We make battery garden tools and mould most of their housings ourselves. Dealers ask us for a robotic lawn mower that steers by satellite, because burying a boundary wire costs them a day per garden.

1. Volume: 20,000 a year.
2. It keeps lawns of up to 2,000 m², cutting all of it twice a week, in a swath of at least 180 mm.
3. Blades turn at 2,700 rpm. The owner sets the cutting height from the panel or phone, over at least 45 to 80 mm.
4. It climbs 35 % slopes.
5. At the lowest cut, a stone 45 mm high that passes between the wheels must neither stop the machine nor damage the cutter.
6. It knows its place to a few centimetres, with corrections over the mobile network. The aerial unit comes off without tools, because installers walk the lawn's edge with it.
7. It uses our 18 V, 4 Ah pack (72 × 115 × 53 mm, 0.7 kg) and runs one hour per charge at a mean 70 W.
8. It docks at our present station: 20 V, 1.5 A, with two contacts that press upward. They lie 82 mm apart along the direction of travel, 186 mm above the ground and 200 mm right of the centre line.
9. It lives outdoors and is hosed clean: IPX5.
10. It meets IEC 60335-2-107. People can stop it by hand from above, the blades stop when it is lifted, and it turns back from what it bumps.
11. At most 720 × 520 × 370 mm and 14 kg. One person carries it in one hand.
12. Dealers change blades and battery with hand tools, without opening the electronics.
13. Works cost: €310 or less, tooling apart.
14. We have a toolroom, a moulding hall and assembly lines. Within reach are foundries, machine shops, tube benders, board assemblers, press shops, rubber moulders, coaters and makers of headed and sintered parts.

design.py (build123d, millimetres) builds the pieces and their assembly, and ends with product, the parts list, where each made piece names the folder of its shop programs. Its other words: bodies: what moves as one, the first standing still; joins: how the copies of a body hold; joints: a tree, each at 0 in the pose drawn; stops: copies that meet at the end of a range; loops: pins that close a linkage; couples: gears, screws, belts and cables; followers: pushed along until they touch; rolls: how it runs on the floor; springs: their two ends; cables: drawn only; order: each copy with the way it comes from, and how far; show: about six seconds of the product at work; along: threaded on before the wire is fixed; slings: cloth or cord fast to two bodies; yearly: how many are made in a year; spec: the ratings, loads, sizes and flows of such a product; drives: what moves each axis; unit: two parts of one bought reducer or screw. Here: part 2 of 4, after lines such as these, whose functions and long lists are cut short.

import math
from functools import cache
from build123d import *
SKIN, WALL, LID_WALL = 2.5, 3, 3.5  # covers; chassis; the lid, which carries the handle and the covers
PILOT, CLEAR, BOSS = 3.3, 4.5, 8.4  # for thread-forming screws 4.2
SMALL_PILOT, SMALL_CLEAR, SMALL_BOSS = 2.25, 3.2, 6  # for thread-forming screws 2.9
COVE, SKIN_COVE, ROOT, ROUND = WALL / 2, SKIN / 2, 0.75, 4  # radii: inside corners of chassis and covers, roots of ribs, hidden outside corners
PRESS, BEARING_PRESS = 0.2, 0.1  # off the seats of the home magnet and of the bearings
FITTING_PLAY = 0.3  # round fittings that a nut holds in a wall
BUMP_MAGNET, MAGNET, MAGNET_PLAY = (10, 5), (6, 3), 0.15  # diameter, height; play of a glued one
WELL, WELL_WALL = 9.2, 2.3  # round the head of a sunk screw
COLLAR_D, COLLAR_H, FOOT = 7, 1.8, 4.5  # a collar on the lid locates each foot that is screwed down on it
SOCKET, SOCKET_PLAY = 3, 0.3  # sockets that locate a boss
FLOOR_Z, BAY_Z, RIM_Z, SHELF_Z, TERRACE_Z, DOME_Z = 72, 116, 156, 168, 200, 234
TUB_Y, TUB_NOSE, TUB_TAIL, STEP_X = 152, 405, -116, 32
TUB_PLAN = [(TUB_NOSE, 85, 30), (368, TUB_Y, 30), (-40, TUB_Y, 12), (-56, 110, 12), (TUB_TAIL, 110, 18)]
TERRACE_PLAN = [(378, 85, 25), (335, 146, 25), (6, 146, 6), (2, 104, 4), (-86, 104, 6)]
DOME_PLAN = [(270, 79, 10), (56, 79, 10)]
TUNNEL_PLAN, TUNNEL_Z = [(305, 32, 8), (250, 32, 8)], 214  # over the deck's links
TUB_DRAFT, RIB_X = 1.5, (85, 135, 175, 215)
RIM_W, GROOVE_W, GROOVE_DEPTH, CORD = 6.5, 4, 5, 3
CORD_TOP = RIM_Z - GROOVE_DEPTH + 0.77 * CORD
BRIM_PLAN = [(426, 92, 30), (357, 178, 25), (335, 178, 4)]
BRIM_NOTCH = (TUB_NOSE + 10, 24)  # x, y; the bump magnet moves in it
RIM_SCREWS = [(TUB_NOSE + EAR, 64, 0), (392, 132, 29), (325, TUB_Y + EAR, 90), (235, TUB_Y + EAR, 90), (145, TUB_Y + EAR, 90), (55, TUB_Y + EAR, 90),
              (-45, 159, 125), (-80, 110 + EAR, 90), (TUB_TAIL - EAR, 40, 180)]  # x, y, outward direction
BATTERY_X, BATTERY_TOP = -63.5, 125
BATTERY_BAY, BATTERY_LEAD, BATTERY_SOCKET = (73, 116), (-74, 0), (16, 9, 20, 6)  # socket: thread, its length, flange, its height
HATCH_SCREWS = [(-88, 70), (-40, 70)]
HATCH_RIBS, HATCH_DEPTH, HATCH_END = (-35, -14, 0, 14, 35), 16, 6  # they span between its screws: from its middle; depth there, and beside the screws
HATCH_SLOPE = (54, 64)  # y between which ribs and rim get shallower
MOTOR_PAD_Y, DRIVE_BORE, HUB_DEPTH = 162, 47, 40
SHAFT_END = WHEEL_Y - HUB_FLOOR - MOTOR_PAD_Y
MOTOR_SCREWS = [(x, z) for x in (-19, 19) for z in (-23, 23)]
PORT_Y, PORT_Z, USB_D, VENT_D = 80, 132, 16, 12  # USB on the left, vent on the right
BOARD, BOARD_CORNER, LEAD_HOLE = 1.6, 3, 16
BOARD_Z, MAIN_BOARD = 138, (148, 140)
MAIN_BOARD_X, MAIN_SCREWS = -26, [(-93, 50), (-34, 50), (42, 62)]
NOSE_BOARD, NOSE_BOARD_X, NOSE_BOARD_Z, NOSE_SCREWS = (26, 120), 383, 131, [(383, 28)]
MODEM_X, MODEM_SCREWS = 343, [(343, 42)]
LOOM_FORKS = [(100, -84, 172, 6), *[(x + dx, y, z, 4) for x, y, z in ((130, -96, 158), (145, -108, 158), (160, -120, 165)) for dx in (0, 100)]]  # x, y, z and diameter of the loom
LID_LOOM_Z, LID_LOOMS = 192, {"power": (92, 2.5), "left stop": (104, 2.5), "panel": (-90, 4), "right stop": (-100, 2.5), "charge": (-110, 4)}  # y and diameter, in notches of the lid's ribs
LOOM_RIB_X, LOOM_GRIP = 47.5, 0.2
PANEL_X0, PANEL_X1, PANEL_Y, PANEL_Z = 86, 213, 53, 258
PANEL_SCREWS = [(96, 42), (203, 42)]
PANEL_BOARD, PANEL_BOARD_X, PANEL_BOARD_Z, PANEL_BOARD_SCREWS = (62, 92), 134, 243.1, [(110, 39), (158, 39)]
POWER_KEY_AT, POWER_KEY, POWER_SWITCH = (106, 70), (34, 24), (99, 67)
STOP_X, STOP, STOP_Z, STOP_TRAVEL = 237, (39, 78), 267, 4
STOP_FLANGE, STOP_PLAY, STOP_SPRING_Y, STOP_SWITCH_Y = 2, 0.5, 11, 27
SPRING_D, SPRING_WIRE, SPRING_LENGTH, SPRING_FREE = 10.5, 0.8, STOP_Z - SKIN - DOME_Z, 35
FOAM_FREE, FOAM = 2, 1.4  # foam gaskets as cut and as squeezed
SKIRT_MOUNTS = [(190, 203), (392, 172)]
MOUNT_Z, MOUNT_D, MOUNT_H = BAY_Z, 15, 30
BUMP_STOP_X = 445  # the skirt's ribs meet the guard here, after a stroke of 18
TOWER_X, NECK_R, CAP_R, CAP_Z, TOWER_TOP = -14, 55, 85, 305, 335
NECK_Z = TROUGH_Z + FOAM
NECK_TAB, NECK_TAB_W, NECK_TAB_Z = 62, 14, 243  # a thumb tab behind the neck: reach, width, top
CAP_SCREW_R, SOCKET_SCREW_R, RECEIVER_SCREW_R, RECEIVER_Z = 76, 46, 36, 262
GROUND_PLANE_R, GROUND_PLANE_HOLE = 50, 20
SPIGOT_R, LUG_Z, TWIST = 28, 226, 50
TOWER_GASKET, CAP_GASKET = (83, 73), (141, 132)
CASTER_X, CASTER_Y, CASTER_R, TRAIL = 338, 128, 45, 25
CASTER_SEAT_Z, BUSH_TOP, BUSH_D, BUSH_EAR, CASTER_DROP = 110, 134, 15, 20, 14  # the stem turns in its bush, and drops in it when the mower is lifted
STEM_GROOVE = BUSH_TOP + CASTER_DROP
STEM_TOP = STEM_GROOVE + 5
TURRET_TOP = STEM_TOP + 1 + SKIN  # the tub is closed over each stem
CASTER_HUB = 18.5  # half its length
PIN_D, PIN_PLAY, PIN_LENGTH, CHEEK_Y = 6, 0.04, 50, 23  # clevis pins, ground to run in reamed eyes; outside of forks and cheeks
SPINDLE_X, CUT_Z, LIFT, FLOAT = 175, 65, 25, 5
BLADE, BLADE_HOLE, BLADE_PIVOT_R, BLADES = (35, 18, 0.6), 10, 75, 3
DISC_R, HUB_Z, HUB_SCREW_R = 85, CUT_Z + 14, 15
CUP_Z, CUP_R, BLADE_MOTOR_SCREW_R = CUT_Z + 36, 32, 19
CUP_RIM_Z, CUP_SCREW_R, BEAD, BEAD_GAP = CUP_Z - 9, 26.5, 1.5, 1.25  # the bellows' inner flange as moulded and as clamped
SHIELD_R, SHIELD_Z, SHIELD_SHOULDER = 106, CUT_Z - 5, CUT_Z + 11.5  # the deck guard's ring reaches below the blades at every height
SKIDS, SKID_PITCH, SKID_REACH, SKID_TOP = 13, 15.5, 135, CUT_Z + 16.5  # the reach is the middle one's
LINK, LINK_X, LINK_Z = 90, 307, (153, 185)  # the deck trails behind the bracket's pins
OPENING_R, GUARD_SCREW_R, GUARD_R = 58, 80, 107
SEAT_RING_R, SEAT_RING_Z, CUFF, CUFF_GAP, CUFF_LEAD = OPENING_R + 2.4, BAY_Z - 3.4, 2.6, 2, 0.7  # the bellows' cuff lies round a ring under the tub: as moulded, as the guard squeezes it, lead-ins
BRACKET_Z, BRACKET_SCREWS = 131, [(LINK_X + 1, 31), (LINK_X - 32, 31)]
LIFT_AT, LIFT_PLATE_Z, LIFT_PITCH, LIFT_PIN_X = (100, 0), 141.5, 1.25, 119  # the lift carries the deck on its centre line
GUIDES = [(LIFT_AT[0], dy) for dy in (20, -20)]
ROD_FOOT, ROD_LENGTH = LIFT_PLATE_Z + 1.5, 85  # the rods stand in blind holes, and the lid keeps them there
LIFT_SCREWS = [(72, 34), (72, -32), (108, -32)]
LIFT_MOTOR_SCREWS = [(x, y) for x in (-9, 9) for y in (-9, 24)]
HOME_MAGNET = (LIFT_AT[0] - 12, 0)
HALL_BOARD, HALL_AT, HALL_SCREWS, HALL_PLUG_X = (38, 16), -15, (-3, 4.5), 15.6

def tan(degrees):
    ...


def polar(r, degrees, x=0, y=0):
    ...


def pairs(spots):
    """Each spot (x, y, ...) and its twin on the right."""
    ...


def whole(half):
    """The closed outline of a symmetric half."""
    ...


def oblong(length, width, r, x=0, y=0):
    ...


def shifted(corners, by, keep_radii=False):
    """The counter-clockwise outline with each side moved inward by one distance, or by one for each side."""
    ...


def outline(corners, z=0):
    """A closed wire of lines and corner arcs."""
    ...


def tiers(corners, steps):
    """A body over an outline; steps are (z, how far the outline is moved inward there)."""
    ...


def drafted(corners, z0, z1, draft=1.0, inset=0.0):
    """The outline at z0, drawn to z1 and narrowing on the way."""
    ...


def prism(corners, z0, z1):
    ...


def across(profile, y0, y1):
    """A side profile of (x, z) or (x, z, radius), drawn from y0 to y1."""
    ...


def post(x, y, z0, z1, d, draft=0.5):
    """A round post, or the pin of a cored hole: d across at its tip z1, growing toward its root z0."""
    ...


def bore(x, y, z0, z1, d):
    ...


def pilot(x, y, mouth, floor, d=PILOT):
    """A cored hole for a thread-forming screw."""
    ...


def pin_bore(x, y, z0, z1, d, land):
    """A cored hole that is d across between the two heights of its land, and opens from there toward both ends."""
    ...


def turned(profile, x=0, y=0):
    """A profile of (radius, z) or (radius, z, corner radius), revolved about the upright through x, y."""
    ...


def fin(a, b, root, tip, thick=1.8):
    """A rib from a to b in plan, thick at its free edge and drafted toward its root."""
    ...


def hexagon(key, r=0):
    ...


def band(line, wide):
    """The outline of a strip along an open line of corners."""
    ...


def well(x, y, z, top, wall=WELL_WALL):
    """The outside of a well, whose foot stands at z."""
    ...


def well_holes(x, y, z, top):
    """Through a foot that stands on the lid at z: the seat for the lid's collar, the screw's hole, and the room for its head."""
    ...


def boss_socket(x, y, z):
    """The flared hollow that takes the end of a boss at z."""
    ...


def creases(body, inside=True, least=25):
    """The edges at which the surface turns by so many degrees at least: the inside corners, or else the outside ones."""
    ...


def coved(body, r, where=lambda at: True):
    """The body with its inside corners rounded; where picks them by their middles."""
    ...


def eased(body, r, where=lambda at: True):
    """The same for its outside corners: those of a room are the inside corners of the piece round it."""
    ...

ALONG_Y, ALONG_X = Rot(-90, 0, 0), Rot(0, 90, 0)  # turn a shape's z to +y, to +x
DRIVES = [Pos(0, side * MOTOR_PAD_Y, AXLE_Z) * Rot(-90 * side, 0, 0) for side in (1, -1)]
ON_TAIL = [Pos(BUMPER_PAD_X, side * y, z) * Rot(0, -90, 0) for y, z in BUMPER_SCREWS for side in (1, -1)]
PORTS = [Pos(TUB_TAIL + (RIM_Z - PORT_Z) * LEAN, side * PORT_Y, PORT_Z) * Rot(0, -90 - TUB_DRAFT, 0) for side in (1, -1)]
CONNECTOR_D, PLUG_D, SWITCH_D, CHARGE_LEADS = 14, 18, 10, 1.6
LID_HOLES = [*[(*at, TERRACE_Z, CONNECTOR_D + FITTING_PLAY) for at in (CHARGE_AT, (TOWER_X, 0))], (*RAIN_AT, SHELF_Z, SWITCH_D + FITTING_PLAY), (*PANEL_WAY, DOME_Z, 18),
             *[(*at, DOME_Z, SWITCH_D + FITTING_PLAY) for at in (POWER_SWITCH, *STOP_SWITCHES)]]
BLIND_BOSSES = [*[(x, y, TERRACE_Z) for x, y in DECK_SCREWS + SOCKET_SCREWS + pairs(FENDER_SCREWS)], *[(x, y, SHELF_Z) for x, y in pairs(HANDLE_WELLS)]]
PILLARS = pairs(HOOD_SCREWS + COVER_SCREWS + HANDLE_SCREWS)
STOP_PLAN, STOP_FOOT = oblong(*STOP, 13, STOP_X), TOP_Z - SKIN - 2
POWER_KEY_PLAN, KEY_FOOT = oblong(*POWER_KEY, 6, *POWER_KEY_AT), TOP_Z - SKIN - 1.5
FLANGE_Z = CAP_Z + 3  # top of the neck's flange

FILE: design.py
@cache
def make_antenna_neck():
    with BuildPart() as neck:
        add(turned([(0, 216), (SPIGOT_R - 0.3, 216, 3), (SPIGOT_R, NECK_Z, SKIN_COVE), (NECK_R - 0.6, NECK_Z, 2), (NECK_R, 270, 20), (67, CAP_Z, SKIN_COVE), (CAP_R - 3, CAP_Z),
                    (CAP_R - 3.1, FLANGE_Z), (65.2, FLANGE_Z, 1), (NECK_R - SKIN, 270.4, 22), (NECK_R - 3.1, NECK_Z + SKIN, SKIN_COVE), (SPIGOT_R - SKIN, NECK_Z + SKIN, SKIN + SKIN_COVE),
                    (SPIGOT_R - 2.8, 218.5, SKIN_COVE), (0, 218.5)]))
        add(drafted(oblong(NECK_TAB - NECK_R + 2.4, NECK_TAB_W, 1, 1.2 - (NECK_TAB + NECK_R) / 2), NECK_TAB_Z, NECK_Z, 1))
        add(drafted(oblong(NECK_TAB - NECK_R - 2, NECK_TAB_W - 4.4, 0.5, 1 - (NECK_TAB + NECK_R) / 2), NECK_Z, NECK_TAB_Z - 2, 1), mode=Mode.SUBTRACT)
        add([prism(oblong(14, 8, 1, 0, side * (SPIGOT_R + 2.5)), LUG_Z - 3.5, LUG_Z) for side in (1, -1)])  # bayonet lugs
        for k in range(4):
            x, y = polar(RECEIVER_SCREW_R, 90 * k)
            add(post(x, y, NECK_Z + 1, RECEIVER_Z, SMALL_BOSS))
            add(pilot(x, y, RECEIVER_Z, NECK_Z + SKIN, SMALL_PILOT), mode=Mode.SUBTRACT)
            add(bore(*polar(CAP_SCREW_R, 45 + 90 * k), CAP_Z, FLANGE_Z, SMALL_CLEAR), mode=Mode.SUBTRACT)
        add(bore(0, 0, 215, 220, PLUG_D + FITTING_PLAY), mode=Mode.SUBTRACT)
    return neck.part


def dome(inset):
    r, top, low = CAP_R - inset, TOWER_TOP - inset, CAP_Z - inset
    with BuildSketch(Plane.XZ, mode=Mode.PRIVATE) as half:
        with BuildLine():
            crown = TangentArc((8, top), (r - 0.6, top - 14), tangent=(1, 0))
            Polyline(crown @ 1, (r, low), (0, low), (0, top), crown @ 0)
        make_face()
        fillet(half.vertices().group_by(Axis.Y)[1], 3.5 - inset)
    return Solid.revolve(half.sketch.face(), 360, Axis.Z)


@cache
def make_antenna_cap():
    with BuildPart() as cap:
        add(dome(0))
        add(dome(SKIN), mode=Mode.SUBTRACT)
        add(turned([(67.2, FLANGE_Z + FOAM), (69.6, FLANGE_Z + FOAM), (69.8, 324.6), (67, 325.4)]))  # bears on the gasket
        fillet(creases(cap.part), ROOT)
        for k in range(4):
            x, y = polar(CAP_SCREW_R, 45 + 90 * k)
            add(post(x, y, 322, FLANGE_Z, SMALL_BOSS))
            add(pilot(x, y, FLANGE_Z, 320, SMALL_PILOT), mode=Mode.SUBTRACT)
        add([post(*polar(66, 180 + turn), 330, 326.1, 2.4, 5) for turn in (-16, 0, 16)], mode=Mode.SUBTRACT)  # thin spots for the receiver's status lamps
    return cap.part


# ---------------------------------------------------------------- chassis
CLAMP_SCREWS = [polar(GUARD_SCREW_R, 65 * k, SPINDLE_X) for k in range(-2, 3)]
GUARD_SCREWS = [*CLAMP_SCREWS, (LIFT_AT[0] - 24, 0), *pairs([(SKIRT_MOUNTS[0][0], 135), (SKIRT_MOUNTS[1][0] - 3, 78)])]
BUSH_SCREWS = [(CASTER_X + dx, side * CASTER_Y) for side in (1, -1) for dx in (BUSH_EAR, -BUSH_EAR)]
BAY_PLAN = oblong(*BATTERY_BAY, 5, BATTERY_X)
HOME_HALL = Pos(HOME_MAGNET[0] + HALL_AT, 0, LIFT_PLATE_Z + 8.2) * Rot(0, 0, 180)
CASTER_HALLS = [Pos(CASTER_X, side * (CASTER_Y + HALL_AT), TURRET_TOP + 1) * Rot(0, 0, -90 * side) for side in (1, -1)]


def rim_ears(z0, z1):
    return [prism(oblong(13, 12, 5, -0.5), z0, z1).fuse(prism(oblong(6, 12, 0, -4), z0, z1)).moved(Location((x, y, 0), (0, 0, math.copysign(turn, y))))
            for x, y, turn in pairs(RIM_SCREWS)]


def tub_room(wall=WALL):
    thinner = WALL - wall
    room = drafted(whole(TUB_PLAN), RIM_Z, FLOOR_Z + wall, TUB_DRAFT, wall)
    room -= across([(STEP_X - 1.5 + thinner, FLOOR_Z), (500, FLOOR_Z), (500, BAY_Z + wall), (STEP_X + thinner, BAY_Z + wall, 3 + wall)], -200, 200)
    return room - eased(drafted(BAY_PLAN, BATTERY_TOP + wall, FLOOR_Z, -1, -wall), COVE + wall, lambda at: at.Z > BATTERY_TOP)


@cache
def make_tub():
    plan, floor = whole(TUB_PLAN), BAY_Z + WALL
    with BuildPart() as tub:
        add(drafted(plan, RIM_Z, FLOOR_Z, TUB_DRAFT))
        add(tiers(plan, [(RIM_Z - 8, 0.3 - RIM_W), (RIM_Z - WALL, -RIM_W), (RIM_Z, -RIM_W)]))
        fillet(creases(tub.part), COVE)
        add(rim_ears(RIM_Z - WALL, RIM_Z))
        # the floor rises over disc and casters; the sides stay low behind the skirt
        rise = across([(STEP_X + 1.5, FLOOR_Z - 1), (500, FLOOR_Z - 1), (500, BAY_Z), (STEP_X + WALL, BAY_Z, 3)], -200, 200)
        add(eased(drafted(plan, BAY_Z + 1, FLOOR_Z - 2, -0.5, 4.4) & rise, COVE, lambda at: at.Z > FLOOR_Z), mode=Mode.SUBTRACT)
        add(across([(135, FLOOR_Z - 1), (500, FLOOR_Z - 1), (500, BAY_Z), (165, BAY_Z)], -200, 200), mode=Mode.SUBTRACT)
        add(eased(tub_room(), COVE, lambda at: at.Z < RIM_Z - 1), mode=Mode.SUBTRACT)
        groove = drafted(plan, RIM_Z, RIM_Z - GROOVE_DEPTH, 1, -GROOVE_W) - drafted(plan, RIM_Z, RIM_Z - GROOVE_DEPTH, -1)
        add(eased(groove, ROOT, lambda at: at.Z < CORD_TOP), mode=Mode.SUBTRACT)
        add([bore(x, y, RIM_Z - WALL, RIM_Z, CLEAR) for x, y, _ in pairs(RIM_SCREWS)], mode=Mode.SUBTRACT)
        add(eased(drafted(BAY_PLAN, BATTERY_TOP, FLOOR_Z - 1, -1), COVE, lambda at: at.Z > FLOOR_Z), mode=Mode.SUBTRACT)  # battery bay, from below
        # ribs, bosses, collars for the wheel drives and a blind turret over each caster, all rounded at their roots
        ribs = [*[fin((x, -y), (x, y), floor - 1, floor + 9, 2) for x, y in ((272, 149), (360, 147.5))], *[fin((272, y), (360, y), floor - 1, floor + 9, 2) for y in (-90, -60, 0, 60, 90)],
                *[fin((x, side * 140), (x, side * 150), floor - 1, RIM_Z - 6, 2) for x in (*RIB_X, 292) for side in (1, -1)], fin((0, -148), (0, 148), FLOOR_Z + 2, FLOOR_Z + 14, 2),
                *[fin((-26, y), (STEP_X, y), FLOOR_Z + 2, FLOOR_Z + 14, 2) for y in (-120, -90, -50, -17, 17, 50, 90, 120)],
                *[fin((x, y - d / 2 - 3), (x, y + d / 2 + 3), floor - 1, z + d, 2) for x, y, z, d in LOOM_FORKS]]
        bosses = [*[(x, y, floor, BRACKET_Z, BOSS, PILOT) for x, y in pairs(BRACKET_SCREWS)], *[(x, y, floor, LIFT_PLATE_Z, BOSS, PILOT) for x, y in LIFT_SCREWS],
                  *[(x, y, floor if x > STEP_X else BATTERY_TOP + WALL, BOARD_Z, SMALL_BOSS, SMALL_PILOT) for x, y in pairs(MAIN_SCREWS)],
                  *[(x, y, floor, NOSE_BOARD_Z, SMALL_BOSS, SMALL_PILOT) for x, y in pairs(NOSE_SCREWS + MODEM_SCREWS)]]
        collar = post(0, 0, -12.5, 0, DRIVE_BORE + 8, 1).fuse(*[post(x, z, -12.5, 0, BOSS, 1) for x, z in MOTOR_SCREWS])
        add([*ribs, *[collar.moved(at) for at in DRIVES], *[post(0, 0, -14.5, 0, BOSS).moved(at) for at in ON_TAIL], *[post(x, y, root - 1, top, d) for x, y, root, top, d, _ in bosses],
             *[post(x, y, FLOOR_Z + 1, FLOOR_Z + 15, BOSS) for x, y in pairs(HATCH_SCREWS)], *[post(x, y, floor - 1, BAY_Z + 14.5, BOSS) for x, y in GUARD_SCREWS],
             *[post(x, y, floor - 1, TURRET_TOP, BUSH_D + 5.6) for x, y in pairs([(CASTER_X, CASTER_Y)])]])
        fillet([edge for edge in creases(tub.part, least=45) if (edge @ 0.5).Z < CORD_TOP - WALL], ROOT)
        # round each turret: the bosses of its bush and of its lift sensor
        add([post(x, y, floor - 1, BAY_Z + 14.5, BOSS) for x, y in BUSH_SCREWS])
        for (x, y), at in zip(pairs([(CASTER_X, CASTER_Y)]), CASTER_HALLS):
            down = BAY_Z - at.position.Z
            add([fin(polar(9, turn, x, y), polar(BUSH_EAR, turn, x, y), floor - 1, BAY_Z + 14.5) for turn in (0, 180)])
            add([part.moved(at) for part in (*[post(u, 0, down + 2, 0, SMALL_BOSS) for u in HALL_SCREWS], fin((HALL_SCREWS[0] - 4, 0), (HALL_SCREWS[1], 0), down + 2, -1, 3))])
            holes = [hole.moved(at) for u in HALL_SCREWS for hole in (pilot(u, 0, 0, -9.5, SMALL_PILOT), post(u, 0, down, -12, 2.8))]
            add([*holes, post(x, y, BAY_Z, TURRET_TOP - SKIN, BUSH_D - 0.2)], mode=Mode.SUBTRACT)
        add(turned([(0, BAY_Z), (SEAT_RING_R + 0.05, BAY_Z), (SEAT_RING_R, SEAT_RING_Z, CUFF_LEAD), (0, SEAT_RING_Z)], SPINDLE_X))  # the ring for the bellows' cuff
        # openings: the cutter, the battery's socket, the USB port and the vent, the wheel drives
        add([post(SPINDLE_X, 0, SEAT_RING_Z, BAY_Z, 2 * OPENING_R, 1), bore(SPINDLE_X, 0, BAY_Z, floor, 2 * OPENING_R), bore(*BATTERY_LEAD, BATTERY_TOP, BATTERY_TOP + WALL, BATTERY_SOCKET[0] + FITTING_PLAY),
             *[bore(0, 0, -6, 2, d + FITTING_PLAY).moved(at) for at, d in zip(PORTS, (USB_D, VENT_D))]], mode=Mode.SUBTRACT)
        holes = [bore(0, 0, -20, 0, DRIVE_BORE).fuse(bore(0, 0, -1.55, 0, DRIVE_BORE + 5.4)), *[pilot(x, z, 0, -11.4) for x, z in MOTOR_SCREWS]]
        add([hole.moved(at) for at in DRIVES for hole in holes], mode=Mode.SUBTRACT)
        # cored holes for the screws, and a notch in each fork for its loom
        add([*[pilot(x, y, top, root + 0.2, d) for x, y, root, top, _, d in bosses], *[pilot(x, y, BAY_Z, BAY_Z + 12) for x, y in GUARD_SCREWS + BUSH_SCREWS],
             *[pilot(x, y, FLOOR_Z, FLOOR_Z + 12.5) for x, y in pairs(HATCH_SCREWS)], *[pilot(0, 0, 0, -12.5).moved(at) for at in ON_TAIL]], mode=Mode.SUBTRACT)
        add([fin((x - 4, y), (x + 4, y), z + d, z - d / 2 - 0.1, d + 0.1) for x, y, z, d in LOOM_FORKS], mode=Mode.SUBTRACT)
    return tub.part


@cache
def lid_body(inset=0.0):
    low = RIM_Z - 5 * bool(inset)
    return (drafted(whole(TUB_PLAN), low, SHELF_Z - inset, TUB_DRAFT, inset - 0.13 * bool(inset)) + drafted(whole(TERRACE_PLAN), RIM_Z + 1, TERRACE_Z - inset, TUB_DRAFT, inset)
            + drafted(whole(DOME_PLAN), RIM_Z + 2, DOME_Z - inset, TUB_DRAFT, inset - 1.5)
            + drafted(whole(TUNNEL_PLAN), RIM_Z + 2, TUNNEL_Z - inset, TUB_DRAFT, inset - 1.5))


@cache
def make_lid():
    plan, under = whole(TUB_PLAN), DOME_Z - LID_WALL
    with BuildPart() as lid:
        add([eased(lid_body(), ROUND, lambda at: at.Z > RIM_Z + WALL), prism(shifted(plan, -RIM_W), RIM_Z, RIM_Z + WALL)])
        fillet(creases(lid.part), COVE)
        add(rim_ears(RIM_Z, RIM_Z + WALL))
        add(prism(whole(BRIM_PLAN), RIM_Z, RIM_Z + WALL) - prism(oblong(40, 2 * BRIM_NOTCH[1], 5, BRIM_NOTCH[0] + 20), RIM_Z, RIM_Z + WALL))  # closes the gap under the hood
        add(drafted(plan, RIM_Z, CORD_TOP, 2, 0.6 - GROOVE_W) - drafted(plan, RIM_Z, CORD_TOP, -2, -0.6))  # the tongue that presses the cord
        add(eased(coved(lid_body(LID_WALL), ROUND), COVE, lambda at: at.Z > RIM_Z + WALL), mode=Mode.SUBTRACT)
        add([post(x, y, RIM_Z + 1, RIM_Z + 14, BOSS) for x, y, _ in pairs(RIM_SCREWS)])
        add([pilot(x, y, RIM_Z, RIM_Z + 11.8) for x, y, _ in pairs(RIM_SCREWS)], mode=Mode.SUBTRACT)
        ribs = [(LOOM_RIB_X, 0, 143.5), (-30, 0, 101.5), (-56, 0, 101.5), *[(x, 80, 143.5) for x in RIB_X], *[(x, 31, 143.5) for x in (292, 316)]]
        add([fin((x, side * y0), (x, side * y1), TERRACE_Z - 1, TERRACE_Z - 12, 2) for x, y0, y1 in ribs for side in (1, -1)])
        add([fin((x - 4, y), (x + 4, y), TERRACE_Z - 12, LID_LOOM_Z + d / 2 + 0.1, d - LOOM_GRIP) for x in (LOOM_RIB_X, *RIB_X) for y, d in LID_LOOMS.values()], mode=Mode.SUBTRACT)
        add([part for x, y, z in BLIND_BOSSES for part in (post(x, y, z - 1, z - 12.5, BOSS), post(x, y, z, z + COLLAR_H, COLLAR_D, 10))])
        add([pilot(x, y, z + COLLAR_H, z - 10) for x, y, z in BLIND_BOSSES], mode=Mode.SUBTRACT)
        for x, y, z in PILLARS:
            turn, reach = (math.copysign(90, y), abs(y) - TUB_Y) if abs(y) > TUB_Y else (0, x - TUB_NOSE) if x > 0 else (180, TUB_TAIL - x)
            ties = [prism(oblong(reach - 5, 12, 0, (5 - reach) / 2), RIM_Z, RIM_Z + WALL), *[fin((-reach - 1.5, v), (-3, v), RIM_Z + 1, SHELF_Z - 1, 2) for v in (4, -4)]]
            add([well(x, y, z + SOCKET, RIM_Z), *[tie.moved(Location((x, y, 0), (0, 0, turn))) for tie in ties]])
        add([hole for x, y, z in PILLARS for hole in (post(x, y, RIM_Z, z - WALL, WELL, 0.6), bore(x, y, z - WALL, z, CLEAR), boss_socket(x, y, z))], mode=Mode.SUBTRACT)
        add([post(x, y, DOME_Z, DOME_Z + SOCKET, BOSS + 3.4) for x, y in pairs(PANEL_SCREWS)])  # inside the panel's gasket
        add([hole for x, y in pairs(PANEL_SCREWS) for hole in (boss_socket(x, y, DOME_Z), bore(x, y, under, DOME_Z, CLEAR))], mode=Mode.SUBTRACT)
        # stop button: pegs for its springs, and ribs that end its travel
        for x, y in pairs([(STOP_X, STOP_SPRING_Y)]):
            add(post(x, y, DOME_Z - 1, DOME_Z + 10, 7.8))
            add(post(x, y, under, DOME_Z + 7.5, 3.6), mode=Mode.SUBTRACT)
        add([fin((STOP_X - 5, y), (STOP_X + 5, y), DOME_Z - 1, STOP_FOOT - STOP_TRAVEL, 2.6) for y in (STOP[1] / 2, -STOP[1] / 2)])
        x, y = POWER_KEY_AT  # the power key's flange stands on two ribs
        add([fin((x + side * (POWER_KEY[0] / 2 - 0.4), y - 7), (x + side * (POWER_KEY[0] / 2 - 0.4), y + 7), DOME_Z - 1, KEY_FOOT, 2) for side in (1, -1)])
        add([bore(x, y, z - LID_WALL, z, d) for x, y, z, d in LID_HOLES], mode=Mode.SUBTRACT)
    return lid.part


# The bar between the two windows presses the pack onto its socket
HATCH_GASKET = [shifted(oblong(*BATTERY_BAY, 5), -6.5), *[oblong(BATTERY_BAY[0] + 3, BATTERY_BAY[1] / 2 - 12.5, 6.5, 0, side * (BATTERY_BAY[1] / 4 + 7.75)) for side in (1, -1)]]
PANEL_GASKET = [shifted(oblong(PANEL_X1 - PANEL_X0, 2 * PANEL_Y, 7), by) for by in (-0.3, 3.7)]


def gasket(outer, *windows):
    with BuildPart() as ring:
        add(prism(outer, 0, FOAM_FREE))
        add([prism(window, 0, FOAM_FREE) for window in windows], mode=Mode.SUBTRACT)
    return ring.part


@cache
def make_hatch_gasket():
    return gasket(*HATCH_GASKET)


@cache
def make_panel_gasket():
    return gasket(*PANEL_GASKET)


def ring_gasket(outer, inner):
    with BuildPart() as ring:
        with BuildSketch():
            Circle(outer / 2)
            Circle(inner / 2, mode=Mode.SUBTRACT)
        extrude(amount=FOAM_FREE)
    return ring.part


@cache
def make_tower_gasket():
    return ring_gasket(*TOWER_GASKET)


@cache
def make_cap_gasket():
    return ring_gasket(*CAP_GASKET)


HATCH_Z = FLOOR_Z - FOAM - WALL


@cache
def make_battery_hatch():
    plan, low = oblong(90, 156, 10, BATTERY_X), HATCH_Z - HATCH_DEPTH
    with BuildPart() as hatch:
        add(drafted(plan, HATCH_Z + WALL, low, 2))
        add(drafted(plan, low, HATCH_Z, 2, 2.4), mode=Mode.SUBTRACT)
        add([fin((BATTERY_X - 44, y), (BATTERY_X + 44, y), HATCH_Z + 1, HATCH_Z - 4) for y in (-50, -17, 17, 50)])
        add([fin((BATTERY_X + x, -76.5), (BATTERY_X + x, 76.5), HATCH_Z + 1, low) for x in HATCH_RIBS])
        fillet(creases(hatch.part), ROOT)
        relief = across([(HATCH_SLOPE[0], low), (HATCH_SLOPE[1], HATCH_Z - HATCH_END), (80, HATCH_Z - HATCH_END), (80, low)], -50, 50)
        add([relief.moved(Location((BATTERY_X, 0, 0), (0, 0, turn))) for turn in (90, -90)], mode=Mode.SUBTRACT)
        for x, y in pairs(HATCH_SCREWS):
            add(bore(x, y, HATCH_Z + 1, FLOOR_Z, 8))
            add(bore(x, y, HATCH_Z, FLOOR_Z, CLEAR), mode=Mode.SUBTRACT)
    return hatch.part


@cache
def make_guard():
    """Squeezes the bellows' cuff onto the tub's ring, carries the skirt's mounts on its arms, and ends the skirt's stroke."""
    low, (side_x, side_y), (nose_x, nose_y), end = BAY_Z - WALL, *SKIRT_MOUNTS, MOUNT_D / 2
    beam = [(nose_x + 12, 110, 10), (nose_x + end - 0.5, nose_y + end, end - 0.6), (nose_x - end + 0.5, nose_y + end, end - 0.6), (nose_x - 12, 110, 10)]
    spine = [(BUMP_STOP_X, 30, 1), (SPINDLE_X + 80, 30, 0)]
    with BuildPart() as guard:
        add([bore(SPINDLE_X, 0, low, BAY_Z, 2 * GUARD_R), prism(oblong(28, 2 * (side_y + end), 8, side_x), low, BAY_Z), prism(whole(beam), low, BAY_Z), prism(whole(spine), low, BAY_Z)])
        ribs = [((BUMP_STOP_X - 1.2, 0), (BUMP_STOP_X - 1.2, 28.5)), ((SPINDLE_X + SKID_REACH + 12, 27.5), (BUMP_STOP_X - 1, 27.5))]
        for way in (1, -1):
            ribs += [((side_x + 11 * way, SHIELD_R + 10), (side_x + 11 * way, side_y)), ((nose_x + 10 * way, 0), (nose_x + 10 * way, 110.5)), ((nose_x + 10 * way, 110), (nose_x + 6 * way, nose_y - 6))]
        add([fin((x0, side * y0), (x1, side * y1), low + 1, low - 14, 2) for (x0, y0), (x1, y1) in ribs for side in (1, -1)])
        r = SEAT_RING_R + CUFF_GAP
        add(turned([(0, low), (r, low), (r + 0.05, BAY_Z - CUFF_LEAD), (r + CUFF_LEAD, BAY_Z), (0, BAY_Z)], SPINDLE_X), mode=Mode.SUBTRACT)
        add([bore(x, y, low, BAY_Z, CLEAR) for x, y in GUARD_SCREWS] + [bore(x, y, low, BAY_Z, 5.5) for x, y in pairs(SKIRT_MOUNTS)], mode=Mode.SUBTRACT)
        add([bore(x, y, low, BAY_Z, WELL) for x, y, _ in pairs(RIM_SCREWS[1:2])], mode=Mode.SUBTRACT)  # a rim screw and its driver pass here
    return guard.part


def bayonet_ramps():
    """They lead the lugs from their slots under the socket's rim, and squeeze the tower's gasket."""
    low = LUG_Z - 1
    ramp = across([(6.5, low), (15, low), (15, LUG_Z), (6.5, LUG_Z + 1.1)], 20, 40) & turned([(SPIGOT_R, low), (SPIGOT_R + 7.7, low), (SPIGOT_R + 7.4, LUG_Z + 2), (SPIGOT_R + 0.2, LUG_Z + 2)])
    return [ramp.moved(Rot(0, 0, TWIST + turn)) for turn in (0, 180)]


@cache
def make_tower_socket():
    top, r = LUG_Z + WALL, SPIGOT_R + 8
    with BuildPart() as socket:
        add(turned([(r + 0.4, TERRACE_Z), (r + 3, TERRACE_Z), (r + 2.6, top), (SPIGOT_R + 0.9, top), (SPIGOT_R + 0.3, top - 0.6), (SPIGOT_R + 0.3, LUG_Z), (r, LUG_Z, ROOT)]))
        add([prism(oblong(15, 9, 0.5, 0, SPIGOT_R + 3.2), LUG_Z, top).moved(Rot(0, 0, TWIST + turn)) for turn in (0, 180)], mode=Mode.SUBTRACT)
        add(bayonet_ramps(), mode=Mode.SUBTRACT)
        for turn in (0, 180):  # the lugs stop on these
            add([prism(oblong(2, 8, 0, x, SPIGOT_R + 4.2), LUG_Z - 3, LUG_Z + 1).moved(Rot(0, 0, turn + more)) for x, more in ((8, 0), (-8.5, TWIST))])
        for k in range(4):
            add(drafted(oblong(15, 13, 1.5, SOCKET_SCREW_R - 1.5), TERRACE_Z, TERRACE_Z + FOOT).moved(Rot(0, 0, 90 * k)))
            add(well_holes(*polar(SOCKET_SCREW_R, 90 * k), TERRACE_Z, top), mode=Mode.SUBTRACT)
    return socket.part


@cache
def make_ground_plane():
    with BuildPart() as plane:
        with BuildSketch():
            Circle(GROUND_PLANE_R)
            Circle(GROUND_PLANE_HOLE / 2, mode=Mode.SUBTRACT)
            with PolarLocations(RECEIVER_SCREW_R, 4):
                Circle(SMALL_CLEAR / 2, mode=Mode.SUBTRACT)
        extrude(amount=1)
    return plane.part


@cache
def make_stop_spring():
    with BuildPart() as spring:
        with BuildSketch():
            Circle(SPRING_D / 2)
            Circle(SPRING_D / 2 - SPRING_WIRE, mode=Mode.SUBTRACT)
        extrude(amount=SPRING_LENGTH)
    return spring.part


# ---------------------------------------------------------------- wheel drives and casters
GEARBOX_SCREWS = [polar(18, 90 * k) for k in range(4)]


@cache
def make_drive_flange():
    """z points outward from the tub's collar. It holds two bearings 6901 and a lip seal."""
    seat = (24 - BEARING_PRESS) / 2
    with BuildPart() as flange:
        add([bore(0, 0, 0, WALL, DRIVE_BORE + 9), prism(oblong(48, 56, 5), 0, WALL), post(0, 0, 1, 27, 29.8)])
        add(turned([(21.15, 1), (21.25, -4), (DRIVE_BORE / 2 - 0.6, -4), (DRIVE_BORE / 2 - 0.1, -3.4), (DRIVE_BORE / 2 - 0.1, 1)]))
        add([fin(polar(14, turn), polar(22, turn), 1, 13) for turn in (45, 135, 225, 315)])
        add(turned([(0, 0), (12.4, 0), (seat, 0.5), (seat, 8), (10.65, 8), (10.85, 16), (seat, 16), (seat, 22), (12.85, 22), (12.93, 26.5), (13.4, 27), (0, 27)]), mode=Mode.SUBTRACT)
        add([bore(x, y, 0, WALL, CLEAR) for x, y in MOTOR_SCREWS] + [bore(x, y, 0, WALL, 3.4) for x, y in GEARBOX_SCREWS], mode=Mode.SUBTRACT)
    return flange.part


FORK_TOP, STEM_FOOT = CASTER_SEAT_Z - 3, CASTER_SEAT_Z - 17


def fork_inside():
    return across([(19.3, 99), (-19.3, 99), (-19.9, 30), (19.9, 30)], -60, 60).moved(Rot(0, 0, 90))


@cache
def make_caster_fork():
    with BuildPart() as fork:
        add(across([(13, 102), (-15, 102), (-15, 99), (-TRAIL - 13, CASTER_R - 2, 8), (-TRAIL + 3, CASTER_R - 14, 9), (13, 99)], -CHEEK_Y + 0.1, CHEEK_Y - 0.1))
        add(fork_inside(), mode=Mode.SUBTRACT)
        add([post(0, 0, 101, FORK_TOP, 14.5), post(0, 0, 100, STEM_FOOT - 1, 14.5), fin((0, -20), (0, 20), 100, STEM_FOOT, 2.4)])
        add(bore(0, 0, STEM_FOOT - 1, FORK_TOP, 7.94), mode=Mode.SUBTRACT)
        add(bore(-TRAIL, -CASTER_R, -30, 30, PIN_D + 0.2).moved(ALONG_Y), mode=Mode.SUBTRACT)
    return fork.part


SEAT_R, SEAT_Z = (MAGNET[0] + MAGNET_PLAY) / 2, STEM_TOP - MAGNET[1]  # of the lift magnet
STEM_PROFILE = [(0, STEM_FOOT), (3.4, STEM_FOOT), (4, STEM_FOOT + 0.8), (4, FORK_TOP), (6, FORK_TOP), (6, CASTER_SEAT_Z), (4, CASTER_SEAT_Z), (4, STEM_TOP - 0.4), (3.6, STEM_TOP),
                (SEAT_R, STEM_TOP), (SEAT_R, SEAT_Z), (0, SEAT_Z)]


@cache
def make_caster_stem():
    with BuildPart() as stem:
        add(turned(STEM_PROFILE))
        add(turned([(3.5, STEM_GROOVE), (5, STEM_GROOVE), (5, STEM_GROOVE + 0.95), (3.5, STEM_GROOVE + 0.95)]), mode=Mode.SUBTRACT)  # for a clip DIN 6799
    return stem.part


BUSH_BORE = 8.2


def caster_bush(hole, draft=0):
    low = BAY_Z - WALL
    with BuildPart() as bush:
        add([prism(oblong(2 * BUSH_EAR + 12, 20, 9.5), low, BAY_Z), post(0, 0, low, CASTER_SEAT_Z, BUSH_D), post(0, 0, BAY_Z, BUSH_TOP - 0.8, BUSH_D), post(0, 0, BUSH_TOP - 0.8, BUSH_TOP, BUSH_D - 1, 30)])
        add([post(0, 0, CASTER_SEAT_Z, BUSH_TOP, hole, draft), *[bore(x, 0, low, BAY_Z, CLEAR) for x in (BUSH_EAR, -BUSH_EAR)]], mode=Mode.SUBTRACT)
    return bush.part


@cache
def make_caster_bush():
    return caster_bush(BUSH_BORE)


@cache
def make_caster_wheel():
    """Its hub has seats for two bearings 608."""
    r, end, seat = CASTER_R, CASTER_HUB, (22 - BEARING_PRESS) / 2
    half = [(r - 2, 17), (r - 4, 17), (r - 4.3, 1.5), (13.3, 1.5), (13.1, end), (seat + 0.5, end), (seat, end - 0.5), (seat, end - 7), (10, end - 7)]
    with BuildPart() as wheel:
        with BuildSketch(Plane.XZ):
            with BuildLine():
                ThreePointArc((r - 2, -17), (r, 0), (r - 2, 17))
                Polyline(*half, (9.6, 0), *[(x, -z) for x, z in reversed(half)])
            make_face()
        revolve(axis=Axis.Z)
        add([fin(polar(12, 60 * k), polar(r - 3, 60 * k), side, 14 * side) for k in range(6) for side in (1, -1)])
        fillet([edge for edge in creases(wheel.part) if abs((edge @ 0.5).Z) < end - 8], ROOT)
    return wheel.part


PIN_GROOVE = 2 * CHEEK_Y + 0.3


def pin_profile(d):
    r = d / 2
    return [(0, -2), (4.4, -2), (4.8, -1.6), (4.8, 0), (r, 0), (r, PIN_LENGTH - 0.6), (r - 0.5, PIN_LENGTH), (0, PIN_LENGTH)]


@cache
def make_pivot_pin():
    with BuildPart() as pin:
        add(turned(pin_profile(PIN_D - PIN_PLAY)))
        add(turned([(2.5, PIN_GROOVE), (4, PIN_GROOVE), (4, PIN_GROOVE + 0.75), (2.5, PIN_GROOVE + 0.75)]), mode=Mode.SUBTRACT)  # for a clip DIN 6799
    return pin.part


# ---------------------------------------------------------------- cutting deck
CUP_PIN_X, CUP_TOP = LINK_X - LINK, LINK_Z[1] + 7
BLADE_MOTOR_SCREWS = [polar(BLADE_MOTOR_SCREW_R, 45 + 90 * k) for k in range(4)]
CUP_SCREWS = [polar(CUP_SCREW_R, 22.5 + 90 * k) for k in range(4)]
CUP_EYES = [*[(CUP_PIN_X - SPINDLE_X, z) for z in LINK_Z], (LIFT_PIN_X - SPINDLE_X, LINK_Z[1])]
LEAD_NOTCH = [(-17, CUP_TOP), (-10, CUP_Z + 54), (10, CUP_Z + 54), (17, CUP_TOP)]


def eye(x, z):
    """A hole that is reamed through both cheeks in one pass."""
    return bore(x, -z, -30, 30, PIN_D).moved(ALONG_Y)

def motor_cup(eyes):
    (nose, low), _, (tail, high) = CUP_EYES
    tail_view = across([(tail - 6.5, CUP_TOP), (tail - 6.5, high - 7), (tail + 5, high - 7), (-20, high - 28), (-20, CUP_TOP)], -30, 30)
    with BuildPart() as cup:
        add(post(0, 0, CUP_TOP, CUP_RIM_Z, 2 * CUP_R - 0.6, 0.75))
        for y in (21.2, -21.2):
            add([fin((22, y), (nose + 7, y), CUP_TOP, low - 7, 2.6), fin((tail - 8, y), (-22, y), CUP_TOP, low - 7, 2.6) & tail_view])
        fillet([edge for edge in creases(cup.part) if abs((edge % 0.5).Z) > 0.9], ROOT)
        add([post(0, 0, CUP_TOP, CUP_Z, 58, 0.75), post(0, 0, CUP_RIM_Z, CUP_Z - WALL, 58, 1)], mode=Mode.SUBTRACT)
        fillet([edge for edge in creases(cup.part) if (edge @ 0.5).Z < CUP_Z + 1], COVE)
        add(across(LEAD_NOTCH, -40, 0), mode=Mode.SUBTRACT)  # lets the motor's lead out
        add(post(0, 0, CUP_Z - 1, CUP_Z - 8, 21))
        add([bore(0, 0, CUP_Z - 8, CUP_Z - WALL, 16), bore(0, 0, CUP_Z - WALL, CUP_Z, 14.1)], mode=Mode.SUBTRACT)  # seat of a lip seal 8 x 16 x 5; the motor's pilot
        add([bore(*at, CUP_Z - WALL, CUP_Z, CLEAR) for at in BLADE_MOTOR_SCREWS], mode=Mode.SUBTRACT)
        add([post(*at, CUP_Z - 1, CUP_RIM_Z - BEAD_GAP, SMALL_BOSS) for at in CUP_SCREWS])
        add([pilot(*at, CUP_RIM_Z - BEAD_GAP, CUP_Z - 2.2, SMALL_PILOT) for at in CUP_SCREWS] + [eye(*at) for at in eyes], mode=Mode.SUBTRACT)
    return cup.part


@cache
def make_motor_cup():
    return motor_cup(CUP_EYES)


def deck_link(hole, draft=0):
    """z lies along its pins."""
    with BuildPart() as link:
        for end in (19, -19):
            add([post(x, 0, 0, end, 11, 0.7) for x in (0, LINK)] + [fin((0, 0), (LINK, 0), 0, end, 3)])
        add(prism(oblong(LINK, 9, 0, LINK / 2), -1.2, 1.2))
        add([post(x, 0, end, 0, hole, draft) for x in (0, LINK) for end in (19, -19)], mode=Mode.SUBTRACT)
    return link.part


@cache
def make_deck_link():
    return deck_link(PIN_D)


def link_bracket(heights):
    foot = BRACKET_Z + WALL
    with BuildPart() as bracket:
        add(prism(oblong(48, 74, 5, LINK_X - 14), BRACKET_Z, foot))
        side_view = across([(LINK_X - 26, foot - 1), (LINK_X + 9.5, foot - 1), (LINK_X + 8.5, CUP_TOP, 4), (LINK_X - 7, CUP_TOP, 4)], -30, 30)
        add([fin((LINK_X - 40, y), (LINK_X + 20, y), foot - 1, CUP_TOP, 2.6) & side_view for y in (21.1, -21.1)])
        add(fin((LINK_X + 8, -21), (LINK_X + 8, 21), foot - 1, CUP_TOP - 6, 2))
        fillet([edge for edge in creases(bracket.part) if (edge @ 0.5).X < LINK_X + 7.5], ROOT)
        add([bore(x, y, BRACKET_Z, foot, CLEAR) for x, y in pairs(BRACKET_SCREWS)] + [eye(LINK_X, z) for z in heights], mode=Mode.SUBTRACT)
    return bracket.part


@cache
def make_link_bracket():
    return link_bracket(LINK_Z)


SHIELD_TOP = CUP_RIM_Z - BEAD_GAP
SHIELD_LINE = [(21, SHIELD_TOP), (35, SHIELD_TOP), (47, SHIELD_SHOULDER + 4), (86, SHIELD_SHOULDER + 4), (SHIELD_R + SKIN, SHIELD_SHOULDER)]
SKID_HEELS = [(math.sqrt((SHIELD_R + 1.2) ** 2 - y * y), y) for y in [(k - SKIDS // 2) * SKID_PITCH for k in range(SKIDS)]]


@cache
def make_deck_guard():
    """It rises and falls with the blades, rings them, and clamps the bellows to the cup; its skids ride the deck up over a bump."""
    shoulder, r = SHIELD_SHOULDER, SHIELD_R
    inside = [(r + 2.2, SHIELD_Z + 0.5), (r + 1.7, SHIELD_Z), (r + 0.2, SHIELD_Z), (r, shoulder - 2.1), (85.8, shoulder + 4 - SKIN), (46, shoulder + 4 - SKIN), (34, SHIELD_TOP - SKIN), (21, SHIELD_TOP - SKIN)]
    with BuildPart() as guard:
        add(coved(turned(SHIELD_LINE + inside), SKIN_COVE))
        add(turned([(21, SHIELD_TOP), (21, SHIELD_TOP + 2.5), (22.7, SHIELD_TOP + 2.5), (CUP_SCREW_R - SMALL_BOSS / 2 - 0.15, SHIELD_TOP)]))  # centres it between the cup's bosses
        for heel, y in SKID_HEELS:
            end = heel + SKID_REACH - SKID_HEELS[SKIDS // 2][0]  # all ramps are alike, so the outer ones stay clear of the casters
            ramp = across([(heel, SHIELD_Z), (heel + 3, SHIELD_Z), (end, SKID_TOP - 1.5), (end, SKID_TOP), (heel + 8, SKID_TOP), (heel, shoulder)], y - 3, y + 3)
            add([fin((heel - 2, y), (SKID_REACH + 2, y), shoulder, tip, 2.5 - abs(tip - shoulder) * 2 * tan(0.5)) & ramp for tip in (SHIELD_Z, SKID_TOP)])
        add([bore(*at, SHIELD_TOP - SKIN, SHIELD_TOP, SMALL_CLEAR) for at in CUP_SCREWS], mode=Mode.SUBTRACT)
        ahead = LINK - math.sqrt(LINK ** 2 - (LIFT + FLOAT) ** 2)  # at the top of its float these windows take the heads of the tub's screws
        add([bore(x - SPINDLE_X - ahead, y, shoulder, shoulder + 4, 12) for x, y in CLAMP_SCREWS], mode=Mode.SUBTRACT)
    return guard.part


@cache
def make_lift_plate():
    top = LIFT_PLATE_Z + WALL
    with BuildPart() as plate:
        add(prism(oblong(52, 80, 6, LIFT_AT[0] - 10, 1), LIFT_PLATE_Z, top))
        add([post(*at, top - 1, top + 7.5, 11) for at in GUIDES] + [post(x, 0, -6, 0, SMALL_BOSS).moved(HOME_HALL) for x in HALL_SCREWS])
        add([pilot(x, 0, 0, -8.2, SMALL_PILOT).moved(HOME_HALL) for x in HALL_SCREWS], mode=Mode.SUBTRACT)
        add([*[pin_bore(*at, ROD_FOOT, top + 8, 5.9, (ROD_FOOT, top + 4.5)) for at in GUIDES], bore(*LIFT_AT, LIFT_PLATE_Z, top, 13)], mode=Mode.SUBTRACT)
        add([bore(x, y, LIFT_PLATE_Z, top, CLEAR) for x, y in LIFT_SCREWS], mode=Mode.SUBTRACT)
        add([bore(LIFT_AT[0] + x, LIFT_AT[1] + y, LIFT_PLATE_Z, top, 3.4) for x, y in LIFT_MOTOR_SCREWS], mode=Mode.SUBTRACT)
    return plate.part


NUT_Z, NUT_H = LINK_Z[1] - PIN_D / 2 - 4, 16
SCREW_FOOT, COLLAR_TOP, SCREW_GROOVE = LIFT_PLATE_Z + 1, NUT_Z - LIFT, NUT_Z + NUT_H + LIFT
SCREW_TOP, SOCKET_TOP, SET_SCREW_Z = SCREW_GROOVE + 3, LIFT_PLATE_Z + 8.5, LIFT_PLATE_Z + 5.5


@cache
def make_lift_screw():
    """M8, self-locking; its socket takes the gearmotor's shaft."""
    with BuildPart() as screw:
        add(turned([(3, SCREW_FOOT), (6, SCREW_FOOT), (6, COLLAR_TOP), (3.6, COLLAR_TOP), (3.6, COLLAR_TOP + 2), (4, COLLAR_TOP + 2), (4, SCREW_GROOVE), (3, SCREW_GROOVE),
                    (3, SCREW_GROOVE + 0.75), (4, SCREW_GROOVE + 0.75), (4, SCREW_TOP), (0, SCREW_TOP), (0, SOCKET_TOP), (3, SOCKET_TOP)]))
        add(bore(0, -SET_SCREW_Z, -7, 0, 3).moved(ALONG_Y), mode=Mode.SUBTRACT)
    return screw.part


def lift_nut(thread, draft=0):
    (x, y), plate = LIFT_AT, NUT_Z + 4
    with BuildPart() as nut:
        add([drafted(oblong(11, 51, 5, x, y), NUT_Z, plate), drafted(oblong(20, 10, 4.5, x - 7, y), NUT_Z, plate), post(x, y, NUT_Z, NUT_Z + NUT_H, 12.8, 1)])
        add([post(x, y, NUT_Z, NUT_Z + NUT_H, thread, draft), *[bore(*at, NUT_Z, plate, 6.3) for at in GUIDES], bore(*HOME_MAGNET, plate - MAGNET[1], plate, MAGNET[0] - PRESS)], mode=Mode.SUBTRACT)
    return nut.part


@cache
def make_lift_nut():
    return lift_nut(8)


SHOE_Z, SHOE_TOP, SHOE_X = NUT_Z + 4, DOME_Z - LID_WALL - LIFT - FLOAT, LIFT_AT[0] + 8.5
JAW, JAW_W, JAW_RIB, JAW_RIBS, SHOE_WEB = 22, 35, 1.8, 5, 2.8


def shoe_slot(reach=JAW):
    """The room between the jaws; ribs tie them together up to the pin."""
    low, back, throat = LINK_Z[1] - (PIN_D - PIN_PLAY) / 2, SHOE_X + 1.6, LIFT_PIN_X - PIN_D / 2 - 1
    pitch, lean, wide = (JAW_W - JAW_RIB) / (JAW_RIBS - 1), (throat - back) * tan(1), JAW_W / 2 + 3
    gaps = [(JAW_W / 2 - JAW_RIB - k * pitch, JAW_W / 2 - (k + 1) * pitch) for k in range(JAW_RIBS - 1)]
    pockets = [corner for a, b in gaps for corner in ((throat, a, 0.5), (back, a - lean, 1.6), (back, b + lean, 1.6), (throat, b, 0.5))]
    plan = [(back + reach, wide, 0), (throat, wide, 0), *pockets, (throat, -wide, 0), (back + reach, -wide, 0)]
    return eased(prism(plan, low, low + PIN_D + 0.2), COVE, lambda at: at.X < throat + 1 and abs(at.Y) < wide - 1)


@cache
def make_float_shoe():
    """It rests on the nut and holds the pin in the cup's tail between its jaws, so the deck can ride up from the set height."""
    jaws = (LINK_Z[1] - 6.5, LINK_Z[1] + 6.5)
    web = band([GUIDES[0], *[(SHOE_X + 0.3, side * (JAW_W / 2 - 2), 3) for side in (1, -1)], GUIDES[1]], SHOE_WEB)
    with BuildPart() as shoe:
        add([post(*at, SHOE_Z, SHOE_TOP, 10.6, 0.7) for at in GUIDES] + [drafted(web, SHOE_TOP - 2, SHOE_Z, -0.5)])
        fillet(creases(shoe.part), ROOT)
        add([drafted(oblong(JAW, JAW_W, 1, SHOE_X - 1 + JAW / 2), SHOE_Z, z) for z in jaws])
        add([shoe_slot(), *[pin_bore(*at, SHOE_Z, SHOE_TOP, 6.25, (SHOE_Z, SHOE_Z + 7.5)) for at in GUIDES]], mode=Mode.SUBTRACT)
    return shoe.part


BELLOWS_WALL = 0.9  # thin enough for the deck's weight to roll the fold
FOLD_Z, OUTER_Z, INNER_Z, CUFF_R = 126, SEAT_RING_Z - BELLOWS_WALL / 2, SHIELD_TOP + BEAD / 2, SEAT_RING_R + CUFF_GAP / 2
BELLOWS_LINE = [(CUFF_R, OUTER_Z), (OPENING_R - 1.5, OUTER_Z, 1.5), (OPENING_R - 2.5, FOLD_Z, 8), (CUP_R + 4.5, FOLD_Z, 8), (CUP_R + 3, INNER_Z, 2), (CUP_R - 2.3, INNER_Z)]


@cache
def make_bellows():
    """A rolling boot, from the tub's ring to the cup's rim; one guard squeezes its cuff all round, the other its flange."""
    inner, outer, low = CUFF_R - CUFF / 2, CUFF_R + CUFF / 2, OUTER_Z - BELLOWS_WALL / 2
    r, (end, z) = CUP_R + 0.2, BELLOWS_LINE[-1]
    with BuildPart() as bellows:
        add(turned(band(BELLOWS_LINE, BELLOWS_WALL)))
        add(turned([(inner, low), (outer, low, 1.2), (outer, BAY_Z), (inner, BAY_Z, 0.5)]))
        add(turned([(r, z - BEAD / 2), (end, z - BEAD / 2), (end, z + BEAD / 2), (r, z + BEAD / 2)]))
    return bellows.part


HUB_SCREWS = [polar(HUB_SCREW_R, 60 + 120 * k) for k in range(3)]
HUB_FLANGE_D, HUB_FLANGE, HUB_BOSS_D, HUB_TOP, HUB_PILOT_D, HUB_PILOT, HUB_SET_Z = 40, 6, 18, 13, 14, 3, 9.5
SPINDLE_END = HUB_Z - HUB_PILOT - CUP_Z  # from the motor's face


@cache
def make_disc_hub():
    with BuildPart() as hub:
        add(turned([(4, -HUB_PILOT), (HUB_PILOT_D / 2 - 0.5, -HUB_PILOT), (HUB_PILOT_D / 2, 0.5 - HUB_PILOT), (HUB_PILOT_D / 2, 0), (HUB_FLANGE_D / 2, 0), (HUB_FLANGE_D / 2, HUB_FLANGE),
                    (HUB_BOSS_D / 2, HUB_FLANGE), (HUB_BOSS_D / 2, HUB_TOP - 0.5), (HUB_BOSS_D / 2 - 0.5, HUB_TOP), (4.4, HUB_TOP), (4, HUB_TOP - 0.4)]))
        add([bore(*at, 0, HUB_FLANGE, 4) for at in HUB_SCREWS] + [bore(-HUB_SET_Z, 0, 0, 10, 4).moved(ALONG_X)], mode=Mode.SUBTRACT)
    return hub.part


BLADE_PIVOTS = [polar(BLADE_PIVOT_R, 360 / BLADES * k) for k in range(BLADES)]
DISC_Z = CUT_Z + 1  # leaves each blade 0.4 of end play


@cache
def make_cutting_disc():
    with BuildPart() as disc:
        add(turned([(HUB_PILOT_D / 2 + 0.1, HUB_Z - WALL), (23, HUB_Z - WALL, 4), (45, DISC_Z, 8), (DISC_R, DISC_Z), (DISC_R - 0.2, DISC_Z + 7), (DISC_R - 2.4, DISC_Z + 7),
                    (DISC_R - 2.6, DISC_Z + WALL), (45.7, DISC_Z + WALL, 5), (23.7, HUB_Z, 7), (HUB_PILOT_D / 2 + 0.1, HUB_Z)]))
        add([fin(polar(37, 60 * k), polar(DISC_R - 1.5 if k % 2 else BLADE_PIVOT_R - 4, 60 * k), DISC_Z + 2, DISC_Z + 6.5) & turned([(30, HUB_Z - 5), (45, DISC_Z + 1), (90, DISC_Z + 1), (90, HUB_Z)]) for k in range(6)])
        for x, y in BLADE_PIVOTS:
            add(post(x, y, DISC_Z + 1, DISC_Z + 9.5, 10))
            add(bore(x, y, DISC_Z, DISC_Z + 7.5, 5), mode=Mode.SUBTRACT)  # for an insert M4
        add([bore(*at, HUB_Z - WALL, HUB_Z, CLEAR) for at in HUB_SCREWS], mode=Mode.SUBTRACT)
    return disc.part


BLADE_EYE, BLADE_BEVEL = 6.3, 20


@cache
def make_blade():
    """Its pivot is the origin; both long edges are ground."""
    length, width, thick = BLADE
    bevel = thick / tan(BLADE_BEVEL)
    with BuildPart() as blade:
        with BuildSketch(Plane.YZ.offset(-BLADE_HOLE)):
            Polygon((-width / 2, 0), (width / 2, 0), (width / 2 - bevel, thick), (bevel - width / 2, thick), align=None)
        extrude(amount=length)
        add(bore(0, 0, 0, thick, BLADE_EYE), mode=Mode.SUBTRACT)
    return blade.part


BLADE_SCREW = dict(head=9, high=2.8, shoulder=6, play=1, thread=4, length=6, relief=0.9, key=2.5, socket=1.8)


@cache
def make_blade_screw():
    """A shoulder screw; the shoulder seats at z = 0, and the thread points to -z."""
    s = BLADE_SCREW
    top = s["play"] + s["high"]
    with BuildPart() as screw:
        add(turned([(0, -s["length"]), (s["thread"] / 2, -s["length"]), (s["thread"] / 2, -s["relief"]), (1.5, -s["relief"]), (1.5, 0), (s["shoulder"] / 2, 0), (s["shoulder"] / 2, s["play"]),
                    (s["head"] / 2, s["play"]), (s["head"] / 2, top - 1.2), (s["head"] / 2 - 1.2, top), (0, top)]))
        with BuildSketch(Plane.XY.offset(top)):
            RegularPolygon(s["key"] / 2, 6, major_radius=False)
        extrude(amount=-s["socket"], mode=Mode.SUBTRACT)
    return screw.part


# ---------------------------------------------------------------- boards
MAIN_HOLES = [(x - MAIN_BOARD_X, y) for x, y in pairs(MAIN_SCREWS)]
MAIN_WAY = (BATTERY_LEAD[0] - MAIN_BOARD_X, BATTERY_LEAD[1])  # the battery's lead comes up through the board
PANEL_HOLES = [(x - PANEL_BOARD_X, y) for x, y in pairs(PANEL_BOARD_SCREWS)]
NOSE_HOLES = [(x - NOSE_BOARD_X, y) for x, y in pairs(NOSE_SCREWS)]
HALL_HOLES = [(x, 0) for x in HALL_SCREWS]


def bare_board(size, holes, way=None):
    with BuildPart() as board:
        with BuildSketch():
            RectangleRounded(*size, BOARD_CORNER)
            with Locations(*holes):
                Circle(SMALL_CLEAR / 2, mode=Mode.SUBTRACT)
            if way:
                with Locations(way):
                    Circle(LEAD_HOLE / 2, mode=Mode.SUBTRACT)
        extrude(amount=BOARD)
    return board.part


@cache
def make_main_board():
    return bare_board(MAIN_BOARD, MAIN_HOLES, MAIN_WAY)


@cache
def make_panel_board():
    return bare_board(PANEL_BOARD, PANEL_HOLES)


@cache
def make_nose_board():
    return bare_board(NOSE_BOARD, NOSE_HOLES)


@cache
def make_hall_board():
    return bare_board(HALL_BOARD, HALL_HOLES)


# ---------------------------------------------------------------- bought parts
def lathe_part(profile, *holes):
    with BuildPart() as part:
        add(turned(profile))
        if holes:
            add(holes, mode=Mode.SUBTRACT)
    return part.part


def ring(inner, outer, high):
    return lathe_part([(inner / 2, 0), (outer / 2, 0), (outer / 2, high), (inner / 2, high)])


def tapping_screw(d, length):
    head, high = 1.9 * d, 0.83 * d
    cross = [prism(oblong(a * d, b * d, 0), high * 0.4, high) for a, b in ((0.9, 0.2), (0.2, 0.9))]
    return lathe_part([(0, -length), (0.1 * d, -length), (d / 2, 0.8 * d - length), (d / 2, 0), (head / 2, 0), (head / 2, 0.58 * high), (0.325 * head, high), (0, high)], *cross)


def socket(key, z0, z1):
    return prism(hexagon(key), z0, z1)


def socket_screw(d, length, head, high, key, button=False):
    crown = [(head / 2, 0.2 * high), (0.36 * head, 0.72 * high), (0.2 * head + 0.3, high)] if button else [(head / 2, high)]
    return lathe_part([(0, -length), (d / 2, -length), (d / 2, 0), (head / 2, 0), *crown, (0, high)], socket(key * 0.9, high * 0.45, high))


def set_screw(d, length):
    return lathe_part([(0, -length), (d / 2, -length), (d / 2, 0), (0, 0)], socket(d / 2, -0.39 * length, 0))


def e_clip(groove, outside, thick=0.7):
    return lathe_part([(groove / 2, 0), (outside / 2, 0), (outside / 2, thick), (groove / 2, thick)], prism(oblong(outside, 0.82 * groove, 0, outside / 2), 0, thick))


def o_ring(inner, cord):
    with BuildPart() as part:
        Torus((inner + cord) / 2, cord / 2)
    return part.part


def lip_seal(shaft, outside):
    a, b = shaft / 2, outside / 2
    return lathe_part([(a - 0.1, 1), (a + 1, 1), (a + 1.4, 3.8), (b - 1.2, 3.8), (b - 1.2, 0), (b, 0), (b, 5), (a + 0.6, 5)])


def make_rim_cord():
    with BuildPart() as cord:
        path = outline(shifted(whole(TUB_PLAN), -GROOVE_W / 2), RIM_Z - GROOVE_DEPTH + CORD / 2)
        add(Solid.sweep(Face(Wire.make_circle(CORD / 2, Plane(path @ 0, z_dir=path % 0))), path))
    return cord.part


# The wheel gearmotor, in the flange's frame: ring gear, output carrier with shaft, stator, and rotor with sun
def make_gearbox_ring():
    return lathe_part([(6.2, 1.4), (10, 1.4), (10, 2), (11.85, 2), (11.85, 0), (21, 0), (21, -52), (5, -52), (5, -48), (18.5, -48), (18.5, -8), (6.2, -8)], *[bore(*at, -7, 0, 3) for at in GEARBOX_SCREWS])


def make_gearbox_output():
    flats = [prism(oblong(20, 4, 0, 0, side * 7), SHAFT_END - 24, SHAFT_END) for side in (1, -1)]
    return lathe_part([(0, -20), (4.5, -20), (4.5, -47), (18, -47), (18, -8.1), (6, -8.1), (6, SHAFT_END), (3, SHAFT_END), (3, SHAFT_END - 16), (0, SHAFT_END - 16)], *flats)


def make_wheel_motor_stator():
    return lathe_part([(2.55, -52), (21, -52), (21, -97), (0, -97), (0, -95), (2.55, -95), (2.55, -91), (12.4, -91), (12.4, -57), (2.55, -57)])


def make_wheel_motor_rotor():
    return lathe_part([(0, -21), (4, -21), (4, -47), (2.5, -47), (2.5, -57.1), (12, -57.1), (12, -90.9), (2.5, -90.9), (2.5, -94.5), (0, -94.5)])


def make_blade_motor_stator():
    return lathe_part([(4.05, -2), (7, -2), (7, 0), (27.5, 0), (28.5, 1), (28.5, 50), (0, 50), (0, 48), (4.05, 48), (4.05, 42), (15.4, 42), (15.4, 9), (4.05, 9)], *[bore(*at, 0, 8, 4) for at in BLADE_MOTOR_SCREWS])


def make_blade_motor_rotor():
    end = SPINDLE_END
    return lathe_part([(0, end), (4, end), (4, 9.1), (15, 9.1), (15, 41.9), (4, 41.9), (4, 47.5), (0, 47.5)], prism(oblong(4, 10, 0, 5.5), end, end + 15.5), bore(0, 0, end, end + 10, 4))


def make_lift_gearmotor():
    with BuildPart() as motor:
        add([prism(oblong(32, 46, 2, 0, 8), -22, 0), bore(4, 11, 30, 70, 21).moved(ALONG_Y)])
        add([bore(0, 0, -18, 0, 6.1), bore(0, 0, -14.1, -5.9, 11)] + [bore(x, y, -6, 0, 3) for x, y in LIFT_MOTOR_SCREWS], mode=Mode.SUBTRACT)
    return motor.part
